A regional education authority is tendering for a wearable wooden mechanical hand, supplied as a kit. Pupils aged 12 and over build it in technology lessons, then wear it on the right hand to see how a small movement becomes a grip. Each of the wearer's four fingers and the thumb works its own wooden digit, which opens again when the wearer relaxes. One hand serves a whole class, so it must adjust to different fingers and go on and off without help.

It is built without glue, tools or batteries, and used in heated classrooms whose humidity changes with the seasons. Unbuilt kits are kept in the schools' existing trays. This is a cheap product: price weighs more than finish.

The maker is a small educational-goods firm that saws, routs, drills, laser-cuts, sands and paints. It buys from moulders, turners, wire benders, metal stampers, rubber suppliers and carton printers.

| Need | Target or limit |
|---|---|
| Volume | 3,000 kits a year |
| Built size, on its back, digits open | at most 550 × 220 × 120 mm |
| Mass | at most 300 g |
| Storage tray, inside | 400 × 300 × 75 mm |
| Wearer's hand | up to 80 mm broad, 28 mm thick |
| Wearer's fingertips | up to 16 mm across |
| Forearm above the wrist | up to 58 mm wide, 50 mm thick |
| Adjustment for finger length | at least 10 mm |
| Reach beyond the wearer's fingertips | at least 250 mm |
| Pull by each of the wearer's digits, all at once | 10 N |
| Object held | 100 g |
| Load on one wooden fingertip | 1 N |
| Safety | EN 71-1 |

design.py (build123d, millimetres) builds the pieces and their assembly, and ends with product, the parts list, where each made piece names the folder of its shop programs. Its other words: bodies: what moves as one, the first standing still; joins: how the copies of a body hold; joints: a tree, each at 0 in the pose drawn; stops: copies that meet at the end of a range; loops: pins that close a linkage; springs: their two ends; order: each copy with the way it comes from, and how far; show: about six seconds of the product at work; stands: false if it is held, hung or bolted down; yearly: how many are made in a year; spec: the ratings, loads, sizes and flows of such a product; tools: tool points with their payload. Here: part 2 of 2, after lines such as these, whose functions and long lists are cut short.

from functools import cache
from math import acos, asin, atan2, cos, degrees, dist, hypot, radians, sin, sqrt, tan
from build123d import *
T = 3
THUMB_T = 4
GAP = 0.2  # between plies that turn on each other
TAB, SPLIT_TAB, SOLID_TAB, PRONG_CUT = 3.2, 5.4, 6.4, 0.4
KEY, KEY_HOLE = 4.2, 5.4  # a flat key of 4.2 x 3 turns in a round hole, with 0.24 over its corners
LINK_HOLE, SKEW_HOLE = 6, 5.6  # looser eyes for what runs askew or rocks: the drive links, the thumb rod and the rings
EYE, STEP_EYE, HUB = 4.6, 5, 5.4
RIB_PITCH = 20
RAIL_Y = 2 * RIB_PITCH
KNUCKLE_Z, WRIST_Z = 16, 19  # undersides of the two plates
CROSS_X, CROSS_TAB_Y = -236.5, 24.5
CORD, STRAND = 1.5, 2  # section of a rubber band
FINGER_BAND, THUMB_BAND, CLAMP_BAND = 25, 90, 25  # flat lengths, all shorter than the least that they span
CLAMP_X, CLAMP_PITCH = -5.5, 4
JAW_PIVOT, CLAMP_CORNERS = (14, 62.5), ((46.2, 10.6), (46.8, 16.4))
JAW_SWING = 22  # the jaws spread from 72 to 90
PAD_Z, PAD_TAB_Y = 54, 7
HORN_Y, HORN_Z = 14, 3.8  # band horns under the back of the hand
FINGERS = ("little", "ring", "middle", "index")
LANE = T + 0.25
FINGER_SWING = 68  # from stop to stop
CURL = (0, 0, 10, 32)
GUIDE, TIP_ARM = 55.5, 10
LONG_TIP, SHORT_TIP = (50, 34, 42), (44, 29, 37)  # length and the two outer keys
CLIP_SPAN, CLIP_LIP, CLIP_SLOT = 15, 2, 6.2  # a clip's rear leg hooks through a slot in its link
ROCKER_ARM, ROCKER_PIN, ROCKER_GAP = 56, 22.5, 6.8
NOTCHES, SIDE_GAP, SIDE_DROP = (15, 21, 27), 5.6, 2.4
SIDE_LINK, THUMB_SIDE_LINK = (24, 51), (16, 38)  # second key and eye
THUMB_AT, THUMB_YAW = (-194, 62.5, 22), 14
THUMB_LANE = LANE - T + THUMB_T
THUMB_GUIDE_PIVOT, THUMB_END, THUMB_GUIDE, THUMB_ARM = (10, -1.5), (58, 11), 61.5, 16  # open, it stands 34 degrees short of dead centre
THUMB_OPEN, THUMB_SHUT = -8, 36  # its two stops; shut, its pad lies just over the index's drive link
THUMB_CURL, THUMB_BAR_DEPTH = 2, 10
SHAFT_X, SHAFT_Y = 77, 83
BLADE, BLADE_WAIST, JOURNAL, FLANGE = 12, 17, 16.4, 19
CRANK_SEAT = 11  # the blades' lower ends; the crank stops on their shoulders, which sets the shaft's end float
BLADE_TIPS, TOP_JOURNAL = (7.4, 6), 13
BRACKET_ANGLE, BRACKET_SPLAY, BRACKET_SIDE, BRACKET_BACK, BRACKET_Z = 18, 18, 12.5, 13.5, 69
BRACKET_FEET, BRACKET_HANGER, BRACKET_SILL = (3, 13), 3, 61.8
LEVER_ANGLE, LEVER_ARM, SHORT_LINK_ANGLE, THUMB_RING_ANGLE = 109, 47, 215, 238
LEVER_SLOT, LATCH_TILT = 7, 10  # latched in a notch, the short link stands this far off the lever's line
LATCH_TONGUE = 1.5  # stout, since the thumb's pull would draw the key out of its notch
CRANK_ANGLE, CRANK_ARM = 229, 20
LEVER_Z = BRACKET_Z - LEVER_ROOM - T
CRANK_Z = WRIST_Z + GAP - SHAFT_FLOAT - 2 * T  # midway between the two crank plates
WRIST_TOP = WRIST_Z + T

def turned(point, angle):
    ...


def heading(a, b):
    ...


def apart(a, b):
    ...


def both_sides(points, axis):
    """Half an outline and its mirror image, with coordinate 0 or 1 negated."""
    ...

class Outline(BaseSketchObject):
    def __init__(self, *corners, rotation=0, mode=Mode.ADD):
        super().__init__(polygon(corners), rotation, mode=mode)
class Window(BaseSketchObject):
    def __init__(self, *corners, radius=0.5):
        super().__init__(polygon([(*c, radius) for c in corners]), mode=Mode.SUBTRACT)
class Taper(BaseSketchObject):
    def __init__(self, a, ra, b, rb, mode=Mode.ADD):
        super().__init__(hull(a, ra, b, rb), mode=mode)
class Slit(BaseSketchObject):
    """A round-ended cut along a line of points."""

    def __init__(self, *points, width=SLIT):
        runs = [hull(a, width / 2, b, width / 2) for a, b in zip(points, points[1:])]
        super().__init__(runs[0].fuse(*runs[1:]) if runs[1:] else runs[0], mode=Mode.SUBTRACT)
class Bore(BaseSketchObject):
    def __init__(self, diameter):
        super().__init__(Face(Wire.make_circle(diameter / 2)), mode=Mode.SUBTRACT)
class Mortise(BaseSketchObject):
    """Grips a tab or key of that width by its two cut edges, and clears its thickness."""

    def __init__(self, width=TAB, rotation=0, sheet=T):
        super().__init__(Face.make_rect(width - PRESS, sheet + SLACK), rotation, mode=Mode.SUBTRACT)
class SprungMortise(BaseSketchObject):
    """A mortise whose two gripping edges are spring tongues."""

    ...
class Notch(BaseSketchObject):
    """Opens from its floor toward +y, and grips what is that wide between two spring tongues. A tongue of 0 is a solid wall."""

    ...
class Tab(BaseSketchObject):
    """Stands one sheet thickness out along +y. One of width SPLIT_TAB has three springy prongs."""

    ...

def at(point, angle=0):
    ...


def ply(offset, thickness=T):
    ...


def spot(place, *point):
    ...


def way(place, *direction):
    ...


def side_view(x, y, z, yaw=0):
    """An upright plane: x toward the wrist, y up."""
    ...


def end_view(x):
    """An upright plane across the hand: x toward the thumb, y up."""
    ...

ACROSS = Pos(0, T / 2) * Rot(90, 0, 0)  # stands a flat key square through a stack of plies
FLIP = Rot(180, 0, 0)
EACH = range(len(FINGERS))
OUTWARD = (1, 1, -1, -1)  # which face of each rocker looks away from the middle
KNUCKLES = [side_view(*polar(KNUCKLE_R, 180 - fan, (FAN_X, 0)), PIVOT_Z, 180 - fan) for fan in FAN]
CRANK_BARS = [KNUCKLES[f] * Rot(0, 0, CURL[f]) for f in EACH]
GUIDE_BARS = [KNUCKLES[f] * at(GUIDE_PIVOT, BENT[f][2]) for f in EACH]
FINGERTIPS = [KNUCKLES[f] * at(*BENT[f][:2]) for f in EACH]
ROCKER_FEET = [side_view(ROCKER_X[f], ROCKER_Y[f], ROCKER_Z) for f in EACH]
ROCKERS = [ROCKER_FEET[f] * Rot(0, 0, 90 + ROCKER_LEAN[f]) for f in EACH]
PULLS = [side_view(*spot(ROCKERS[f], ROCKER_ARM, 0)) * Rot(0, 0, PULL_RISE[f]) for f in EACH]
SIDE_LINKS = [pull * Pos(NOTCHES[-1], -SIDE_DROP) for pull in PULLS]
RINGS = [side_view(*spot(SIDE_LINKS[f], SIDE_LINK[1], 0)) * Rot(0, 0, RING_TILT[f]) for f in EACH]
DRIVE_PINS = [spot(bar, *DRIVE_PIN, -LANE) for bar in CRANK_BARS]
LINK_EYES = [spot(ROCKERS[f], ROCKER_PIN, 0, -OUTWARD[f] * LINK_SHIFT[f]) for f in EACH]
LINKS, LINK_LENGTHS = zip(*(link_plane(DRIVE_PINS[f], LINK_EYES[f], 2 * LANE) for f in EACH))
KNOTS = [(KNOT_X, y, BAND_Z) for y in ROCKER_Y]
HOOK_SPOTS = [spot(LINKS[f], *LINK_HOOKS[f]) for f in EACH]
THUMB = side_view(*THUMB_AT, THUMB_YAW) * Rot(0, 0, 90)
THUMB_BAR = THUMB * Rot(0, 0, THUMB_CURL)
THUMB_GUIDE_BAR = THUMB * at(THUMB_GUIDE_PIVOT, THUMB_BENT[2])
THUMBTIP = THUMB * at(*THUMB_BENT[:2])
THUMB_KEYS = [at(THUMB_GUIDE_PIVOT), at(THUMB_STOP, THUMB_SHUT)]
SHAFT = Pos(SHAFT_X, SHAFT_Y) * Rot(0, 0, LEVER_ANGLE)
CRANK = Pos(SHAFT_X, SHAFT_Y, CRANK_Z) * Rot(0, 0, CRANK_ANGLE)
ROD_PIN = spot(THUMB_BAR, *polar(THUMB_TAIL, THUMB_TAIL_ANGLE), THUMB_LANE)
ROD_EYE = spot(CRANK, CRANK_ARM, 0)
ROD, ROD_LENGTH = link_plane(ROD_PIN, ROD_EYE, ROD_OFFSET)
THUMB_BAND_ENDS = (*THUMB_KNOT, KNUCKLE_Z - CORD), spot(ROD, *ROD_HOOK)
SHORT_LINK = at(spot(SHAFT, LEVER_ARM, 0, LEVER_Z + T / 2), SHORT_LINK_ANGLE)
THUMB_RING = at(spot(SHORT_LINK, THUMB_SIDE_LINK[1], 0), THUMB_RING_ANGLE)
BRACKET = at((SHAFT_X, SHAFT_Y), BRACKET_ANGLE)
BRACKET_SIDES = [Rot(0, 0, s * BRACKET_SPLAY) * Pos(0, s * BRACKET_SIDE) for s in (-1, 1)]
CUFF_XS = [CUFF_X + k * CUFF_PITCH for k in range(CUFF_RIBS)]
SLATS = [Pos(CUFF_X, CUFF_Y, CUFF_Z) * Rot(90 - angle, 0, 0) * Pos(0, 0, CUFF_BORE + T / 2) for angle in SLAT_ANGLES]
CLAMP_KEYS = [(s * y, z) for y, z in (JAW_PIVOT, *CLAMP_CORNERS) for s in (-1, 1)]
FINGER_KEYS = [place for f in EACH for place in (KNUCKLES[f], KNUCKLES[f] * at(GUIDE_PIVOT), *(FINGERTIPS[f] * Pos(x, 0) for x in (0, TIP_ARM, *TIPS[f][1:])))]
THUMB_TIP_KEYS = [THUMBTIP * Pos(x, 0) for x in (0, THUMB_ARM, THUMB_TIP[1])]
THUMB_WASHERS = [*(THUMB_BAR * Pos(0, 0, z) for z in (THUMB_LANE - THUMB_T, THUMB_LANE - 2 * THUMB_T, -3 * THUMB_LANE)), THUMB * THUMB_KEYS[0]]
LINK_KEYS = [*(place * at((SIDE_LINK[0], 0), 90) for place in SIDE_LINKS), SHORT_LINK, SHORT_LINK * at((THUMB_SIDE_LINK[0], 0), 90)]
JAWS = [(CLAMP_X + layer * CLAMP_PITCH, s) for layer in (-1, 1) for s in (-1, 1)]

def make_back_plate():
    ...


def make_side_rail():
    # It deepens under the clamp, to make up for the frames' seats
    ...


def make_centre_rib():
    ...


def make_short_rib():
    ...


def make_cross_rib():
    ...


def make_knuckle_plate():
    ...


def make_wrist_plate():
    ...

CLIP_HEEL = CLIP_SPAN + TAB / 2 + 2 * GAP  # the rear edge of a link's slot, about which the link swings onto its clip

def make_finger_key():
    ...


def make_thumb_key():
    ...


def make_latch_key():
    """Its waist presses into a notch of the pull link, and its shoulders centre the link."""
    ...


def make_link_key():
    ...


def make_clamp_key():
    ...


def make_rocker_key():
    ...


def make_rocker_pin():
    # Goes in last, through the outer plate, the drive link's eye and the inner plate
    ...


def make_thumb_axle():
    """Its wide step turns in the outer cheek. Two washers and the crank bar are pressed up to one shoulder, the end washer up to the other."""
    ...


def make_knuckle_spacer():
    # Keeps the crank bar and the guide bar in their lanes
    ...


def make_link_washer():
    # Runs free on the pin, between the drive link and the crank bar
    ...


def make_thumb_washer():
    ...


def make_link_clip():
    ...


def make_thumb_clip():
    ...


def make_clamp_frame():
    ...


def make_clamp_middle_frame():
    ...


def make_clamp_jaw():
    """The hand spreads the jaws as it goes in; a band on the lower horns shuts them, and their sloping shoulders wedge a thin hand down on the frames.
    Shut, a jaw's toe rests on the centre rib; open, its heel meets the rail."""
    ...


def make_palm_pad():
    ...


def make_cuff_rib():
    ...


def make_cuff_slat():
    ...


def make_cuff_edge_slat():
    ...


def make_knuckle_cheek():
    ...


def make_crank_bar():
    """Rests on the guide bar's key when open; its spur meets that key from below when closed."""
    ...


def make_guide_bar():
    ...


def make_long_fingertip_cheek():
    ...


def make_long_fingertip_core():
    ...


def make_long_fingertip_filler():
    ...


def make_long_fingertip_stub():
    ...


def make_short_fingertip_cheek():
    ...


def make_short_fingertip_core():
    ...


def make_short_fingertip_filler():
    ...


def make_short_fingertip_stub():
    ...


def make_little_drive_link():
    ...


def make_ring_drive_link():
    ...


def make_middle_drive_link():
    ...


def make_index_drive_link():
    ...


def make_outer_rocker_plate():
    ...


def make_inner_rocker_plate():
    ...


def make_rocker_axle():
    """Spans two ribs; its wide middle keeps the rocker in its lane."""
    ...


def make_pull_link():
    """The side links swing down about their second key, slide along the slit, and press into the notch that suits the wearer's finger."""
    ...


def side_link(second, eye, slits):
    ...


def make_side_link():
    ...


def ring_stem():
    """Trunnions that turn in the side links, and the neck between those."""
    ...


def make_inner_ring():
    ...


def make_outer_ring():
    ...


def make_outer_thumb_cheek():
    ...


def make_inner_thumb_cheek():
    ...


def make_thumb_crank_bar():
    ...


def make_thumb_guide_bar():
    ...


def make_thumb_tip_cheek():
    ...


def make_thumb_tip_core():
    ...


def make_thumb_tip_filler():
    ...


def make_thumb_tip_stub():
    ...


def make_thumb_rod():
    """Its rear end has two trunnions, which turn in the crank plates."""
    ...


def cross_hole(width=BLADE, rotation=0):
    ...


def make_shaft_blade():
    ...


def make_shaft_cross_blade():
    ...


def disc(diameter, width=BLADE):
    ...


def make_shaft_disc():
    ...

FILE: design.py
@cache
def make_shaft_top_disc():
    with BuildPart() as piece:
        with BuildSketch():
            Circle(TOP_JOURNAL / 2)
            SprungMortise(BLADE_TIPS[0], 0, THUMB_T)
            Mortise(BLADE_TIPS[1], 90, THUMB_T)
        extrude(amount=T)
    return piece.part


@cache
def make_crank_spacer():
    return disc(JOURNAL - 1, CRANK_SEAT)


@cache
def make_shaft_flange():
    return disc(FLANGE)


@cache
def make_thumb_lever():
    """The short link swings on its first key in the slot. For a longer reach its second key goes there, and the first presses into a notch."""
    ends = (LEVER_ARM - LEVER_SLOT, LEVER_ARM)
    with BuildPart() as piece:
        with BuildSketch():
            Outline(*both_sides([(0, 8), (12, 6, 20), (LEVER_ARM + 6, 6, 5.5)], 1))
            Circle(FLANGE / 2)
            cross_hole()
            for x, tongues in zip(ends, ((LATCH_TONGUE, 0), (0, LATCH_TONGUE))):
                with Locations(at((x, 0), LATCH_TILT) * Pos(-THUMB_SIDE_LINK[0], T / 2)):
                    Notch(KEY, T + 1, 180, tongues)
            Slit(*((x, 0) for x in ends), width=KEY_HOLE)
        extrude(amount=T)
    return piece.part


@cache
def make_crank_plate():
    # Two of these, two spacers apart, hold the rod's trunnions
    with BuildPart() as piece:
        with BuildSketch():
            Taper((0, 0), FLANGE / 2 + 0.5, (CRANK_ARM, 0), 5.5)
            with Locations((CRANK_ARM, 0)):
                Bore(SKEW_HOLE)
            cross_hole(CRANK_SEAT, LEVER_ANGLE - CRANK_ANGLE)
        extrude(amount=T)
    return piece.part


@cache
def make_bracket_side():
    arm, sill = BRACKET_Z + T, BRACKET_SILL
    with BuildPart() as piece:
        with BuildSketch():
            Outline((-5.5, WRIST_TOP), (19, WRIST_TOP), (19, 28), (23.5, 30, 1), (22.5, 47, 1), (18, 50), (18, 55), (21, 57, 1), (21, 70, 2),
                    (18, 74), (17, 80, 4), (-6, 80, 2), (-9.5, 76.5, 1), (-9.5, arm), (10, arm), (10, BRACKET_Z), (16, BRACKET_Z), (16, sill + 2),
                    (10, sill), (10, 30), (-3, 28, 2), (-5.5, 26, 1))
            with Locations(*((foot, WRIST_TOP) for foot in BRACKET_FEET)):
                Tab(TAB, 180)
            with Locations((BRACKET_HANGER, arm)):
                Tab(SPLIT_TAB, 180)
            Slit((-4, 76.2), (1.5, 76.2))
            Slit((6.5, 76.2), (12, 76.2))
            for low, high in ((32, 35.5), (39, 45), (48, 54), (57, 60.5)):
                Window((12.3, low), (15.7, low), (15.7, high), (12.3, high))
            Window((18, 34), (21.2, 34), (20.7, 45), (18, 46))
        extrude(amount=T)
    return piece.part


@cache
def make_bracket_back():
    with BuildPart() as piece:
        with BuildSketch():
            Outline(*both_sides([(15, WRIST_TOP), (15, BRACKET_Z)], 0))
            with Locations((0, WRIST_TOP)):
                Tab(SPLIT_TAB, 180)
            with Locations((0, BRACKET_Z)):
                Tab(SPLIT_TAB)
            for side in (-1, 1):
                for low, high in ((27, 43), (48, 64)):
                    Window((side * 2.5, low), (side * 11, low), (side * 11, high), (side * 2.5, high), radius=1.5)
        extrude(amount=T)
    return piece.part


@cache
def make_bracket_top():
    ear = [turned(p, BRACKET_SPLAY) for p in ((-7, BRACKET_SIDE - 2), (-6, BRACKET_SIDE + 4), (9.8, BRACKET_SIDE + 4), (9.8, BRACKET_SIDE - T / 2 - GAP))]
    with BuildPart() as piece:
        with BuildSketch():
            Outline(*both_sides([*ear, (BRACKET_BACK + 3.2, 16.2)], 1))
            Circle(11.5)
            Bore(TOP_JOURNAL + 2 * GAP)
            with Locations(*(side * Pos(BRACKET_HANGER, 0) for side in BRACKET_SIDES)):
                Mortise(SPLIT_TAB)
            with Locations((BRACKET_BACK, 0)):
                Mortise(SPLIT_TAB, 90)
            for side in (-1, 1):
                Window((11.3, side * 5), (11.3, side * 11.6), (6.3, side * 9.8))
        extrude(amount=T)
    return piece.part


@cache
def make_thumb_side_link():
    return side_link(*THUMB_SIDE_LINK, ((5.5, 10), (21.5, 23.5), (27.5, 31)))


@cache
def make_thumb_ring():
    with BuildPart() as piece:
        with BuildSketch():
            Taper((10.5, 0), 4.8, (55, 0), 12.5)
            ring_stem()
            Taper((33, 0), 4, (55, 0), 9.5, mode=Mode.SUBTRACT)
            Slit((13, 0), (24, 0))
        extrude(amount=T)
    return piece.part


# Rubber bands, as fitted

def loop(reach, grip):
    """Two strands from the origin round a hook whose far face is reach away."""
    with BuildSketch() as s:
        Taper((0, 0), STRAND, (reach - 0.8, 0), grip + STRAND)
        Taper((2, 0), 0.4, (reach - 0.8, 0), grip, mode=Mode.SUBTRACT)
    return s.sketch


def hitched_band(reach, web, side):
    """A band hitched round a web of the knuckle plate, which lies above (1) or below (-1) its strands."""
    with BuildPart() as band:
        with BuildSketch(Plane.XZ):
            with Locations((0, side * (CORD + T / 2))):
                RectangleRounded(web + 2 * CORD, T + 2 * CORD + 0.6, CORD + 0.3)
                RectangleRounded(web, T + 0.2, 0.3, mode=Mode.SUBTRACT)
        extrude(amount=1.1 if side > 0 else 2, both=True)
        extrude(loop(reach, 1.7), amount=CORD / 2, both=True)
        if side < 0:
            with Locations((2.5, 0, 0.9)):
                Sphere(2.3)
    return band.part


def finger_band(f):
    return hitched_band(dist(KNOTS[f], HOOK_SPOTS[f]), 5.8, -1)


@cache
def make_finger_band():
    return finger_band(0)


@cache
def make_middle_finger_band():
    return finger_band(2)


@cache
def make_index_finger_band():
    return finger_band(3)


@cache
def make_thumb_band():
    return hitched_band(apart(*THUMB_BAND_ENDS), 4, 1)


@cache
def make_clamp_band():
    with BuildPart() as band:
        with BuildSketch():
            RectangleRounded(2 * (HORN_Y + CORD), T + 2 * CORD, CORD + 0.3)
            RectangleRounded(2 * HORN_Y, T, 0.3, mode=Mode.SUBTRACT)
        extrude(amount=CORD / 2, both=True)
    return band.part


def stretched(a, b):
    return at(a, heading(a, b)) * Rot(0, -degrees(atan2(b[2] - a[2], apart(a, b))), 0)


LONG, SHORT = (1, 2), (0, 3)  # which fingers have which tip

if __name__ == "__main__":
    assembly = Compound(children=[
        Pos() * make_back_plate(),  # Back plate-1
        *[side_view(0, y, 0) * ply(0) * make_side_rail() for y in (-RAIL_Y, RAIL_Y)],  # Side rail
        side_view(0, 0, 0) * ply(0) * make_centre_rib(),  # Centre rib-1
        *[side_view(0, y, 0) * ply(0) * make_short_rib() for y in (-RIB_PITCH, RIB_PITCH)],  # Short rib
        end_view(CROSS_X) * ply(0) * make_cross_rib(),  # Cross rib-1
        Pos(0, 0, KNUCKLE_Z) * make_knuckle_plate(),  # Knuckle plate-1
        Pos(0, 0, WRIST_Z) * make_wrist_plate(),  # Wrist plate-1
        *[end_view(CLAMP_X) * ply(2 * s * CLAMP_PITCH) * make_clamp_frame() for s in (-1, 1)],  # Clamp frame
        end_view(CLAMP_X) * ply(0) * make_clamp_middle_frame(),  # Clamp middle frame-1
        *[side_view(x, 0, 0, 90 * s) * ply(0) * make_clamp_jaw() for x, s in JAWS],  # Clamp jaw
        *[end_view(CLAMP_X) * at(p) * ACROSS * make_clamp_key() for p in CLAMP_KEYS],  # Clamp key
        Pos(CLAMP_X, 0, PAD_Z) * make_palm_pad(),  # Palm pad-1
        *[end_view(x) * ply(0) * make_cuff_rib() for x in CUFF_XS],  # Cuff rib
        SLATS[0] * ply(0) * make_cuff_edge_slat(),  # Cuff edge slat-1
        *[place * Rot(180 * k, 0, 0) * ply(0) * make_cuff_slat() for k, place in enumerate(SLATS) if k],  # Cuff slat
        *[place * ply(2 * s * LANE) * make_knuckle_cheek() for place in KNUCKLES for s in (-1, 1)],  # Knuckle cheek
        *[place * ACROSS * make_finger_key() for place in FINGER_KEYS],  # Finger key
        *[place * ply(0) * make_knuckle_spacer() for place in KNUCKLES],  # Knuckle spacer
        *[place * ply(-LANE) * make_crank_bar() for place in CRANK_BARS],  # Crank bar
        *[place * ply(LANE) * make_guide_bar() for place in GUIDE_BARS],  # Guide bar
        *[FINGERTIPS[f] * ply(2 * s * LANE) * make_long_fingertip_cheek() for f in LONG for s in (-1, 1)],  # Long fingertip cheek
        *[FINGERTIPS[f] * ply(T - 2 * LANE) * make_long_fingertip_filler() for f in LONG],  # Long fingertip filler
        *[FINGERTIPS[f] * ply(0) * make_long_fingertip_core() for f in LONG],  # Long fingertip core
        *[FINGERTIPS[f] * ply(T) * make_long_fingertip_stub() for f in LONG],  # Long fingertip stub
        *[FINGERTIPS[f] * ply(2 * s * LANE) * make_short_fingertip_cheek() for f in SHORT for s in (-1, 1)],  # Short fingertip cheek
        *[FINGERTIPS[f] * ply(T - 2 * LANE) * make_short_fingertip_filler() for f in SHORT],  # Short fingertip filler
        *[FINGERTIPS[f] * ply(0) * make_short_fingertip_core() for f in SHORT],  # Short fingertip core
        *[FINGERTIPS[f] * ply(T) * make_short_fingertip_stub() for f in SHORT],  # Short fingertip stub
        LINKS[0] * ply(0) * make_little_drive_link(),  # Little drive link-1
        LINKS[1] * ply(0) * make_ring_drive_link(),  # Ring drive link-1
        LINKS[2] * ply(0) * make_middle_drive_link(),  # Middle drive link-1
        LINKS[3] * ply(0) * make_index_drive_link(),  # Index drive link-1
        *[place * ACROSS * make_link_clip() for place in LINKS],  # Link clip
        *[place * ply(LANE) * make_link_washer() for place in LINKS],  # Link washer
        *[place * ply(s * (ROCKER_GAP + T) / 2) * make_outer_rocker_plate() for place, s in zip(ROCKERS, OUTWARD)],  # Outer rocker plate
        *[place * ply(-s * (ROCKER_GAP + T) / 2) * make_inner_rocker_plate() for place, s in zip(ROCKERS, OUTWARD)],  # Inner rocker plate
        *[place * ACROSS * make_rocker_axle() for place in ROCKER_FEET],  # Rocker axle
        *[place * at((ROCKER_ARM, 0)) * ACROSS * make_rocker_key() for place in ROCKERS],  # Rocker key
        *[place * at((ROCKER_PIN, 0)) * Rot(90 - 90 * s, 0, 0) * ACROSS * make_rocker_pin() for place, s in zip(ROCKERS, OUTWARD)],  # Rocker pin
        *[place * ply(0) * make_pull_link() for place in PULLS],  # Pull link
        *[place * ply(s * (SIDE_GAP + T) / 2) * make_side_link() for place in SIDE_LINKS for s in (1, -1)],  # Side link
        *[place * ACROSS * make_latch_key() for place in SIDE_LINKS],  # Latch key
        *[place * ACROSS * make_link_key() for place in LINK_KEYS],  # Link key
        *[RINGS[f] * turn * ACROSS * make_inner_ring() for f, turn in ((1, Pos()), (2, FLIP))],  # Inner ring
        *[RINGS[f] * turn * ACROSS * make_outer_ring() for f, turn in ((0, Pos()), (3, FLIP))],  # Outer ring
        THUMB * ply(-2 * THUMB_LANE, THUMB_T) * make_outer_thumb_cheek(),  # Outer thumb cheek-1
        THUMB * ply(2 * THUMB_LANE, THUMB_T) * make_inner_thumb_cheek(),  # Inner thumb cheek-1
        *[place * FLIP * ACROSS * make_thumb_key() for place in (*(THUMB * p for p in THUMB_KEYS), *THUMB_TIP_KEYS)],  # Thumb key
        THUMB_BAR * ACROSS * make_thumb_axle(),  # Thumb axle-1
        *[place * ply(0, THUMB_T) * make_thumb_washer() for place in THUMB_WASHERS],  # Thumb washer
        THUMB_BAR * ply(THUMB_LANE, THUMB_T) * make_thumb_crank_bar(),  # Thumb crank bar-1
        THUMB_GUIDE_BAR * ply(-THUMB_LANE, THUMB_T) * make_thumb_guide_bar(),  # Thumb guide bar-1
        *[THUMBTIP * ply(2 * s * THUMB_LANE, THUMB_T) * make_thumb_tip_cheek() for s in (1, -1)],  # Thumb tip cheek
        THUMBTIP * ply(2 * THUMB_LANE - THUMB_T, THUMB_T) * make_thumb_tip_filler(),  # Thumb tip filler-1
        THUMBTIP * ply(0, THUMB_T) * make_thumb_tip_core(),  # Thumb tip core-1
        THUMBTIP * ply(-THUMB_T, THUMB_T) * make_thumb_tip_stub(),  # Thumb tip stub-1
        ROD * ply(0) * make_thumb_rod(),  # Thumb rod-1
        ROD * ACROSS * make_thumb_clip(),  # Thumb clip-1
        SHAFT * Rot(90, 0, 0) * ply(0, THUMB_T) * make_shaft_blade(),  # Shaft blade-1
        SHAFT * Rot(0, 0, 90) * Rot(90, 0, 0) * ply(0, THUMB_T) * make_shaft_cross_blade(),  # Shaft cross blade-1
        SHAFT * Pos(0, 0, WRIST_Z + GAP) * make_shaft_disc(),  # Shaft disc-1
        *[SHAFT * Pos(0, 0, z) * make_crank_spacer() for z in (CRANK_Z, CRANK_Z - T)],  # Crank spacer
        SHAFT * Pos(0, 0, BRACKET_Z) * make_shaft_top_disc(),  # Shaft top disc-1
        *[SHAFT * Pos(0, 0, z) * make_shaft_flange() for z in (LEVER_Z - T, WRIST_TOP + GAP)],  # Shaft flange
        SHAFT * Pos(0, 0, LEVER_Z) * make_thumb_lever(),  # Thumb lever-1
        *[CRANK * ply(s * 1.5 * T) * make_crank_plate() for s in (1, -1)],  # Crank plate
        *[BRACKET * side * ACROSS * make_bracket_side() for side in BRACKET_SIDES],  # Bracket side
        BRACKET * end_view(BRACKET_BACK) * ply(0) * make_bracket_back(),  # Bracket back-1
        BRACKET * Pos(0, 0, BRACKET_Z) * make_bracket_top(),  # Bracket top-1
        *[SHORT_LINK * ply(s * (SIDE_GAP + T) / 2) * make_thumb_side_link() for s in (-1, 1)],  # Thumb side link
        THUMB_RING * ACROSS * make_thumb_ring(),  # Thumb ring-1
        *[stretched(KNOTS[f], HOOK_SPOTS[f]) * make_finger_band() for f in (0, 1)],  # Finger band
        stretched(KNOTS[2], HOOK_SPOTS[2]) * make_middle_finger_band(),  # Middle finger band-1
        stretched(KNOTS[3], HOOK_SPOTS[3]) * make_index_finger_band(),  # Index finger band-1
        stretched(*THUMB_BAND_ENDS) * make_thumb_band(),  # Thumb band-1
        *[at((CLAMP_X + s * CLAMP_PITCH, 0, HORN_Z), 90) * make_clamp_band() for s in (-1, 1)],  # Clamp band
    ])


# Product

def named(piece, *numbers):
    return [f"{piece}-{n}" for n in numbers]


def pressed(these, those):
    return [[a, b, "press"] for a in these for b in those]


def put(copies, direction=None, travel=25):
    return {"put": list(copies), **({"from": direction, "travel": travel} if direction else {})}


def stack(direction, *layers):
    """Steps that lay plies and keys one on the other from the same side."""
    return [put(layer, direction) for layer in layers]


def hook_on(link, place):
    """A link goes over its clip's hook aslant, slides under the lip, and swings down onto the pin."""
    slant = place * Rot(0, -CLIP_SWING, 0)
    return {"put": [link], "turn": {"at": spot(place, CLIP_HEEL, 0, 0), "axis": way(place, 0, -1, 0), "angle": CLIP_SWING},
            "path": [way(slant, CLIP_LIP, 0, 0), way(place, 0, 0, -25)]}


def hinge(name, on, moves, place, axis, **more):
    return {"name": name, "type": "hinge", "on": on, "moves": moves, "at": place, "axis": axis, **more}


UP, DOWN, LEFT, RIGHT = (0, 0, 1), (0, 0, -1), (0, -1, 0), (0, 1, 0)
CLIP_SWING = 12
finger_bands = [*named("Finger band", 1, 2), "Middle finger band-1", "Index finger band-1"]
RING_SWING = 18  # the wearer's thumb takes its ring behind the palm bar
bodies, joins, joints, loops, stops, springs = {"frame": []}, [], [], [], [], []
rocker_groups, finger_steps = [], []

for f, finger in enumerate(FINGERS):
    n, pair = f + 1, (2 * f + 1, 2 * f + 2)
    size, k = ("Long", LONG.index(f)) if f in LONG else ("Short", SHORT.index(f))
    cheeks, sides = named("Knuckle cheek", *pair), named("Side link", *pair)
    plates = [f"Outer rocker plate-{n}", f"Inner rocker plate-{n}"][::OUTWARD[f]]
    keys = named("Finger key", *range(6 * f + 1, 6 * f + 7))
    link_keys = [f"Latch key-{n}", f"Link key-{n}"]
    tip_cheeks = named(f"{size} fingertip cheek", 2 * k + 1, 2 * k + 2)
    filler, core, stub = (f"{size} fingertip {part}-{k + 1}" for part in ("filler", "core", "stub"))
    crank, guide, spacer, link_clip, link_washer = (f"{piece}-{n}" for piece in ("Crank bar", "Guide bar", "Knuckle spacer", "Link clip", "Link washer"))
    axle, head_key, rocker_pin, pull = (f"{piece}-{n}" for piece in ("Rocker axle", "Rocker key", "Rocker pin", "Pull link"))
    link, ring = f"{finger.capitalize()} drive link-1", f"{'Inner' if f in LONG else 'Outer'} ring-{k + 1}"
    ribs = ["Side rail-1", "Short rib-1", "Centre rib-1", "Short rib-2", "Side rail-2"][f:f + 2]
    across, back = way(KNUCKLES[f], 0, 0, 1), way(KNUCKLES[f], 0, 0, -1)
    body = {part: f"{finger} {part}" for part in ("finger", "guide bar", "fingertip", "drive link", "rocker", "pull link", "loop")}
    bodies |= {body["finger"]: [crank], body["guide bar"]: [guide], body["fingertip"]: [*tip_cheeks, filler, core, stub, *keys[2:]],
               body["drive link"]: [link, link_clip, link_washer],
               body["rocker"]: [*plates, head_key, rocker_pin], body["pull link"]: [pull, *sides, *link_keys], body["loop"]: [ring]}
    joins += [*pressed(cheeks, ["Knuckle plate-1", *keys[:2]]), *pressed([spacer], keys[:2]),
              *pressed([*tip_cheeks, core], keys[2:]), *pressed([filler, stub], keys[4:]),
              *pressed([link], [link_clip]), *pressed(plates, [head_key, rocker_pin]), *pressed([axle], ribs),
              *pressed(sides, link_keys), *pressed([pull], link_keys[:1])]  # the last is a setting, pressed into any of three notches
    joints += [
        hinge(f"{finger} knuckle", "frame", body["finger"], spot(KNUCKLES[f], 0, 0, -LANE), across, range=[-CURL[f], FINGER_SWING - CURL[f]], holds_by="hand"),
        hinge(f"{finger} tip", body["finger"], body["fingertip"], spot(FINGERTIPS[f], 0, 0, -LANE), across),
        hinge(f"{finger} guide", "frame", body["guide bar"], spot(GUIDE_BARS[f], 0, 0, LANE), across),
        {"name": f"{finger} link", "type": "ball", "on": body["finger"], "moves": body["drive link"], "at": DRIVE_PINS[f], "axis": across},
        hinge(f"{finger} rocker", "frame", body["rocker"], spot(ROCKERS[f], 0, 0), RIGHT),
        # These two are plain pivots that swing freely; the wearer's fingertip places them
        hinge(f"{finger} pull", body["rocker"], body["pull link"], spot(PULLS[f], 0, 0), LEFT, slack=True, holds_by="hand"),
        hinge(f"{finger} swivel", body["pull link"], body["loop"], spot(RINGS[f], 0, 0), LEFT, slack=True, holds_by="hand")]
    loops += [{"between": [body["guide bar"], body["fingertip"]], "at": spot(FINGERTIPS[f], TIP_ARM, 0, LANE), "axis": across},
              {"between": [body["drive link"], body["rocker"]], "at": LINK_EYES[f], "axis": RIGHT, "type": "ball"}]
    stops += [{"joint": f"{finger} knuckle", "at": end - CURL[f], "between": [crank, keys[1]]} for end in (0, FINGER_SWING)]
    springs += [{"copy": finger_bands[f], "from": ["frame", KNOTS[f]], "to": [body["drive link"], HOOK_SPOTS[f]]}]
    rocker_groups += [{"group": f"{finger} rocker", "steps": [
        {"group": f"{finger} pull link", "steps": [put([pull]), put(link_keys[:1], way(PULLS[f], 0, -1, 0)), put(sides[:1], LEFT),
                                                   *stack(RIGHT, [link_keys[1], ring], sides[1:])]},
        put(plates[:1]), *stack(RIGHT, [head_key, axle], [f"@{finger} pull link"], plates[1:])]}]
    finger_steps += [[
        {"group": f"{finger} finger", "steps": [
            put([crank]), put([link_clip], way(LINKS[f], 0, 0, 1)), put([link_washer], way(LINKS[f], 0, 0, -1)), hook_on(link, LINKS[f]),
            *stack(back, keys[:2], cheeks[:1]),
            {"group": f"{finger} fingertip", "steps": [put(tip_cheeks[:1]), *stack(across, keys[2:], [filler])]}, put([f"@{finger} fingertip"], back),
            *stack(across, [spacer, core], [guide, stub], tip_cheeks[1:], cheeks[1:])]},
        {"put": [f"@{finger} finger"], "path": [(0, 0, 7), (-45, 0, 0), (0, 0, 90)]},
        put([rocker_pin], LEFT if f < 2 else RIGHT, 70)]]

thumb_cheeks, thumb_keys, thumb_washers = ["Inner thumb cheek-1", "Outer thumb cheek-1"], named("Thumb key", *range(1, 6)), named("Thumb washer", 1, 2, 3, 4)
thumb_tip_cheeks, thumb_sides, thumb_link_keys = named("Thumb tip cheek", 1, 2), named("Thumb side link", 1, 2), named("Link key", 5, 6)
blades, discs, flanges = ["Shaft blade-1", "Shaft cross blade-1"], ["Shaft top disc-1", "Shaft disc-1", *named("Crank spacer", 1, 2)], named("Shaft flange", 1, 2)
cranks, uprights = named("Crank plate", 1, 2), [*named("Bracket side", 1, 2), "Bracket back-1"]
rails, short_ribs, cuff_ribs = named("Side rail", 1, 2), named("Short rib", 1, 2), named("Cuff rib", 1, 2, 3, 4)
clamp_frames, clamp_keys, jaws = ["Clamp frame-1", "Clamp middle frame-1", "Clamp frame-2"], named("Clamp key", *range(1, 7)), named("Clamp jaw", 1, 2, 3, 4)
slats = ["Cuff edge slat-1", *named("Cuff slat", 1, 2, 3, 4)]
inward, outward = way(THUMB, 0, 0, 1), way(THUMB, 0, 0, -1)

bodies |= {"thumb": ["Thumb crank bar-1", "Thumb axle-1", *thumb_washers[:3]], "thumb guide bar": ["Thumb guide bar-1"],
           "thumb tip": [*thumb_tip_cheeks, "Thumb tip filler-1", "Thumb tip core-1", "Thumb tip stub-1", *thumb_keys[2:]], "thumb rod": ["Thumb rod-1", "Thumb clip-1"],
           "thumb shaft": [*blades, *discs, *flanges, "Thumb lever-1", *cranks], "thumb short link": [*thumb_sides, *thumb_link_keys], "thumb loop": ["Thumb ring-1"]}
joins += [*pressed(["Back plate-1", "Cross rib-1"], [*rails, "Centre rib-1"]),
          *pressed(["Knuckle plate-1"], [*rails, *short_ribs, "Centre rib-1", "Cross rib-1", *thumb_cheeks]),
          *pressed(["Wrist plate-1"], [*rails, "Centre rib-1", *cuff_ribs, *uprights]), *pressed(slats, cuff_ribs), *pressed(["Bracket top-1"], uprights),
          *pressed(clamp_frames, ["Centre rib-1", *clamp_keys]), *([frame, rail, "snap"] for frame in clamp_frames for rail in rails),
          *pressed(["Palm pad-1"], clamp_frames[::2]),
          *pressed(thumb_cheeks, thumb_keys[:2]), *pressed(thumb_washers[3:], thumb_keys[:1]),
          *pressed(["Thumb axle-1"], ["Thumb crank bar-1", *thumb_washers[:3]]), *pressed(["Thumb rod-1"], ["Thumb clip-1"]),
          *pressed([*thumb_tip_cheeks, "Thumb tip core-1"], thumb_keys[2:]),
          *pressed(["Thumb tip filler-1"], thumb_keys[3:]), *pressed(["Thumb tip stub-1"], thumb_keys[4:]),
          *pressed(blades, [*discs, *flanges, "Thumb lever-1", *cranks]), *pressed(thumb_sides, thumb_link_keys)]
joints += [
    hinge("thumb base", "frame", "thumb", THUMB_AT, inward, range=[THUMB_OPEN - THUMB_CURL, THUMB_SHUT - THUMB_CURL], holds_by="hand", after={"thumb swivel": RING_SWING}),
    hinge("thumb tip", "thumb", "thumb tip", spot(THUMBTIP, 0, 0, THUMB_LANE), inward),
    hinge("thumb guide", "frame", "thumb guide bar", spot(THUMB_GUIDE_BAR, 0, 0, -THUMB_LANE), inward),
    hinge("thumb shaft", "frame", "thumb shaft", (SHAFT_X, SHAFT_Y, WRIST_Z + T / 2), UP),
    {"name": "thumb rod", "type": "ball", "on": "thumb shaft", "moves": "thumb rod", "at": ROD_EYE, "axis": UP},
    # The short link's first key swings freely, and slides along the lever's slot; the wearer's thumb places it
    {"name": "thumb pull", "type": "turn-slide", "on": "thumb shaft", "moves": "thumb short link", "at": spot(SHORT_LINK, 0, 0), "axis": way(SHAFT, 1, 0, 0),
     "about": UP, "range": [-LEVER_SLOT, 0], "slack": True, "holds_by": "hand", "after": {"thumb swivel": RING_SWING}},
    hinge("thumb swivel", "thumb short link", "thumb loop", spot(THUMB_RING, 0, 0), UP, slack=True, holds_by="hand")]
loops += [{"between": ["thumb guide bar", "thumb tip"], "at": spot(THUMBTIP, THUMB_ARM, 0, -THUMB_LANE), "axis": inward},
          {"between": ["thumb rod", "thumb"], "at": ROD_PIN, "axis": inward, "type": "ball"}]
stops += [{"joint": "thumb base", "at": end - THUMB_CURL, "between": ["Thumb crank bar-1", stop]} for end, stop in zip((THUMB_OPEN, THUMB_SHUT), thumb_keys)]
springs += [{"copy": "Thumb band-1", "from": ["frame", THUMB_BAND_ENDS[0]], "to": ["thumb rod", THUMB_BAND_ENDS[1]]}]

for k, (x, s) in enumerate(JAWS):
    bodies[f"clamp jaw {k + 1}"] = [jaws[k]]
    joints += [hinge(f"clamp jaw {k + 1}", "frame", f"clamp jaw {k + 1}", (x, s * JAW_PIVOT[0], JAW_PIVOT[1]), (s, 0, 0), range=[0, JAW_SWING])]
    stops += [{"joint": f"clamp jaw {k + 1}", "at": end, "between": [jaws[k], stop]} for end, stop in ((0, "Centre rib-1"), (JAW_SWING, rails[s > 0]))]
    if s > 0:
        springs += [{"copy": f"Clamp band-{k // 2 + 1}", "from": [f"clamp jaw {k}", (x, -HORN_Y, HORN_Z)], "to": [f"clamp jaw {k + 1}", (x, HORN_Y, HORN_Z)]}]

# Nothing is glued, and the pivots are rubbed with wax as they go together
order = [
    put(["Centre rib-1"]),
    rocker_groups[1], put(["@ring rocker"], LEFT, 40), rocker_groups[2], put(["@middle rocker"], RIGHT, 40), put(short_ribs[:1], LEFT), put(short_ribs[1:], RIGHT),
    rocker_groups[0], put(["@little rocker"], LEFT, 40), rocker_groups[3], put(["@index rocker"], RIGHT, 40), put(rails[:1], LEFT), put(rails[1:], RIGHT),
    put(["Back plate-1"], DOWN), put(["Cross rib-1"], UP, 90), put(["Knuckle plate-1"], UP, 90),
    *(step for f in (1, 2, 0, 3) for step in finger_steps[f]),
    {"group": "clamp", "steps": [put(clamp_frames[:1]), *stack((1, 0, 0), clamp_keys, jaws[:2], clamp_frames[1:2], jaws[2:], clamp_frames[2:]),
                                 {"put": ["Palm pad-1"], "path": [(0, 0, -5), (40, 0, 0)]}]},
    put(["@clamp"], UP, 100),
    {"group": "thumb", "steps": [
        put(["Thumb crank bar-1"]), put(["Thumb clip-1"], inward), hook_on("Thumb rod-1", ROD),
        {"group": "thumb axle", "steps": [put(["Thumb axle-1"]), *stack(inward, thumb_washers[1:2], thumb_washers[:1])]}, put(["@thumb axle"], outward),
        {"group": "thumb cheek", "steps": [put(thumb_cheeks[:1]), put(thumb_keys[:2], outward)]}, put(["@thumb cheek"], inward),
        {"group": "thumb tip", "steps": [put(thumb_tip_cheeks[:1]), *stack(outward, thumb_keys[2:], ["Thumb tip filler-1"])]}, put(["@thumb tip"], inward),
        *stack(outward, [thumb_washers[3], "Thumb tip core-1"], ["Thumb guide bar-1", "Thumb tip stub-1"], [thumb_cheeks[1], thumb_tip_cheeks[1]], thumb_washers[2:3])]},
    put(["@thumb"], UP, 110),
    {"group": "wrist", "steps": [
        put(["Wrist plate-1"]), put(cuff_ribs, UP, 80),
        *({"put": [slat_copy], "path": [way(place, 0, 0, -14), (110, 0, 0)]} for slat_copy, place in zip(slats, SLATS)),
        {"group": "bracket", "steps": [
            put(blades[:1]), put(blades[1:], UP, 70), *stack(DOWN, flanges[1:2], discs[1:2]), *stack(UP, flanges[:1], ["Thumb lever-1"], discs[:1], ["Bracket top-1"]),
            put(uprights[2:], DOWN, 70),
            *({"put": [side], "path": [(0, 0, 3.1), way(BRACKET * place, 30, 0)]} for side, place in zip(uprights, BRACKET_SIDES))]},
        put(["@bracket"], UP, 90), *stack(DOWN, cranks[:1], discs[2:3], discs[3:]),
        put(thumb_link_keys[:1], UP), put(thumb_sides[:1], DOWN, 70), *stack(UP, [thumb_link_keys[1], "Thumb ring-1"], thumb_sides[1:])]},
    put(["@wrist"], UP, 110), put(cranks[1:], DOWN),  # the upper crank plate drops over the rod's trunnion, and the lower one shuts it in
    *({"put": [band], "in_place": "tied"} for band in (*finger_bands, "Thumb band-1")),
    {"put": named("Clamp band", 1, 2), "in_place": "wound"}]  # stretched over the horns from below

MADE = ["Back plate", "Side rail", "Centre rib", "Short rib", "Cross rib", "Knuckle plate", "Wrist plate",
        "Clamp frame", "Clamp middle frame", "Clamp jaw", "Clamp key", "Palm pad", "Cuff rib", "Cuff edge slat", "Cuff slat",
        "Knuckle cheek", "Finger key", "Knuckle spacer", "Crank bar", "Guide bar",
        *(f"{tip} {part}" for tip in ("Long fingertip", "Short fingertip", "Thumb tip") for part in ("cheek", "filler", "core", "stub")),
        *(f"{finger.capitalize()} drive link" for finger in FINGERS), "Link clip", "Link washer",
        "Outer rocker plate", "Inner rocker plate", "Rocker axle", "Rocker key", "Rocker pin", "Pull link", "Side link", "Latch key", "Link key", "Inner ring", "Outer ring",
        "Outer thumb cheek", "Inner thumb cheek", "Thumb key", "Thumb axle", "Thumb washer", "Thumb crank bar", "Thumb guide bar", "Thumb rod", "Thumb clip",
        "Shaft blade", "Shaft cross blade", "Shaft disc", "Shaft top disc", "Shaft flange", "Thumb lever", "Crank plate", "Crank spacer",
        "Bracket side", "Bracket back", "Bracket top", "Thumb side link", "Thumb ring"]


def pose(curls, thumb=THUMB_CURL, jaws=0):
    move = {"thumb base": thumb - THUMB_CURL, "thumb pull.turn": (THUMB_CURL - thumb) / 2, "thumb swivel": RING_SWING}
    for finger, curl, drawn in zip(FINGERS, curls, CURL):
        move |= {f"{finger} knuckle": curl - drawn, f"{finger} pull": (curl - drawn) / 3}
    return move | {f"clamp jaw {k + 1}": jaws for k in range(len(JAWS))}


OPEN, SHUT = 0, FINGER_SWING - 3
show = [{"move": pose((OPEN,) * 4, THUMB_OPEN, JAW_SWING), "seconds": 0.8},
        *({"move": pose([SHUT if f <= last else OPEN for f in EACH], THUMB_OPEN), "seconds": 0.5} for last in EACH),
        {"move": pose((OPEN,) * 4, THUMB_OPEN), "seconds": 0.8},
        {"move": pose((SHUT, 48, 42, 36), THUMB_SHUT - 3), "seconds": 1.4},
        {"move": pose(CURL), "seconds": 0.8},
        {"move": {"thumb swivel": 0}, "seconds": 0.3}]

product = {
    "name": "Wearable wooden mechanical hand kit",
    "yearly": 3000,
    "pieces": {**{name: {"folder": name.lower().replace(" ", "_"), "material": "plywood", "finish": "birch plywood"} for name in MADE},
               **{name: {"bought": f"rubber band {free} x {wide} x {CORD}", "material": "rubber NR", "finish": "#f59a0b rubber",
                         "grams": round(0.002 * free * wide * CORD, 2)}
                  for name, free, wide in (*((band, FINGER_BAND, STRAND) for band in ("Finger band", "Middle finger band", "Index finger band")),
                                           ("Thumb band", THUMB_BAND, STRAND), ("Clamp band", CLAMP_BAND, CORD))}},
    "bodies": bodies, "joins": joins, "joints": joints, "loops": loops, "stops": stops, "springs": springs, "order": order,
    "show": show,
    "tools": [{"on": "Long fingertip core-2", "at": spot(FINGERTIPS[2], LONG_TIP[1], EYE), "payload_kg": 0.1}],
    "spec": {"size": [500, 165, 100], "grams": 235,
             "loads": [{"on": "Inner ring-2", "newtons": 10, "way": (1, 0, 0)}, {"on": "Thumb ring-1", "newtons": 10, "way": way(THUMB_RING, 1, 0, 0)},
                       {"on": "Long fingertip core-2", "newtons": 1, "way": DOWN}]},
    "stands": False,  # it is worn on the right hand
}
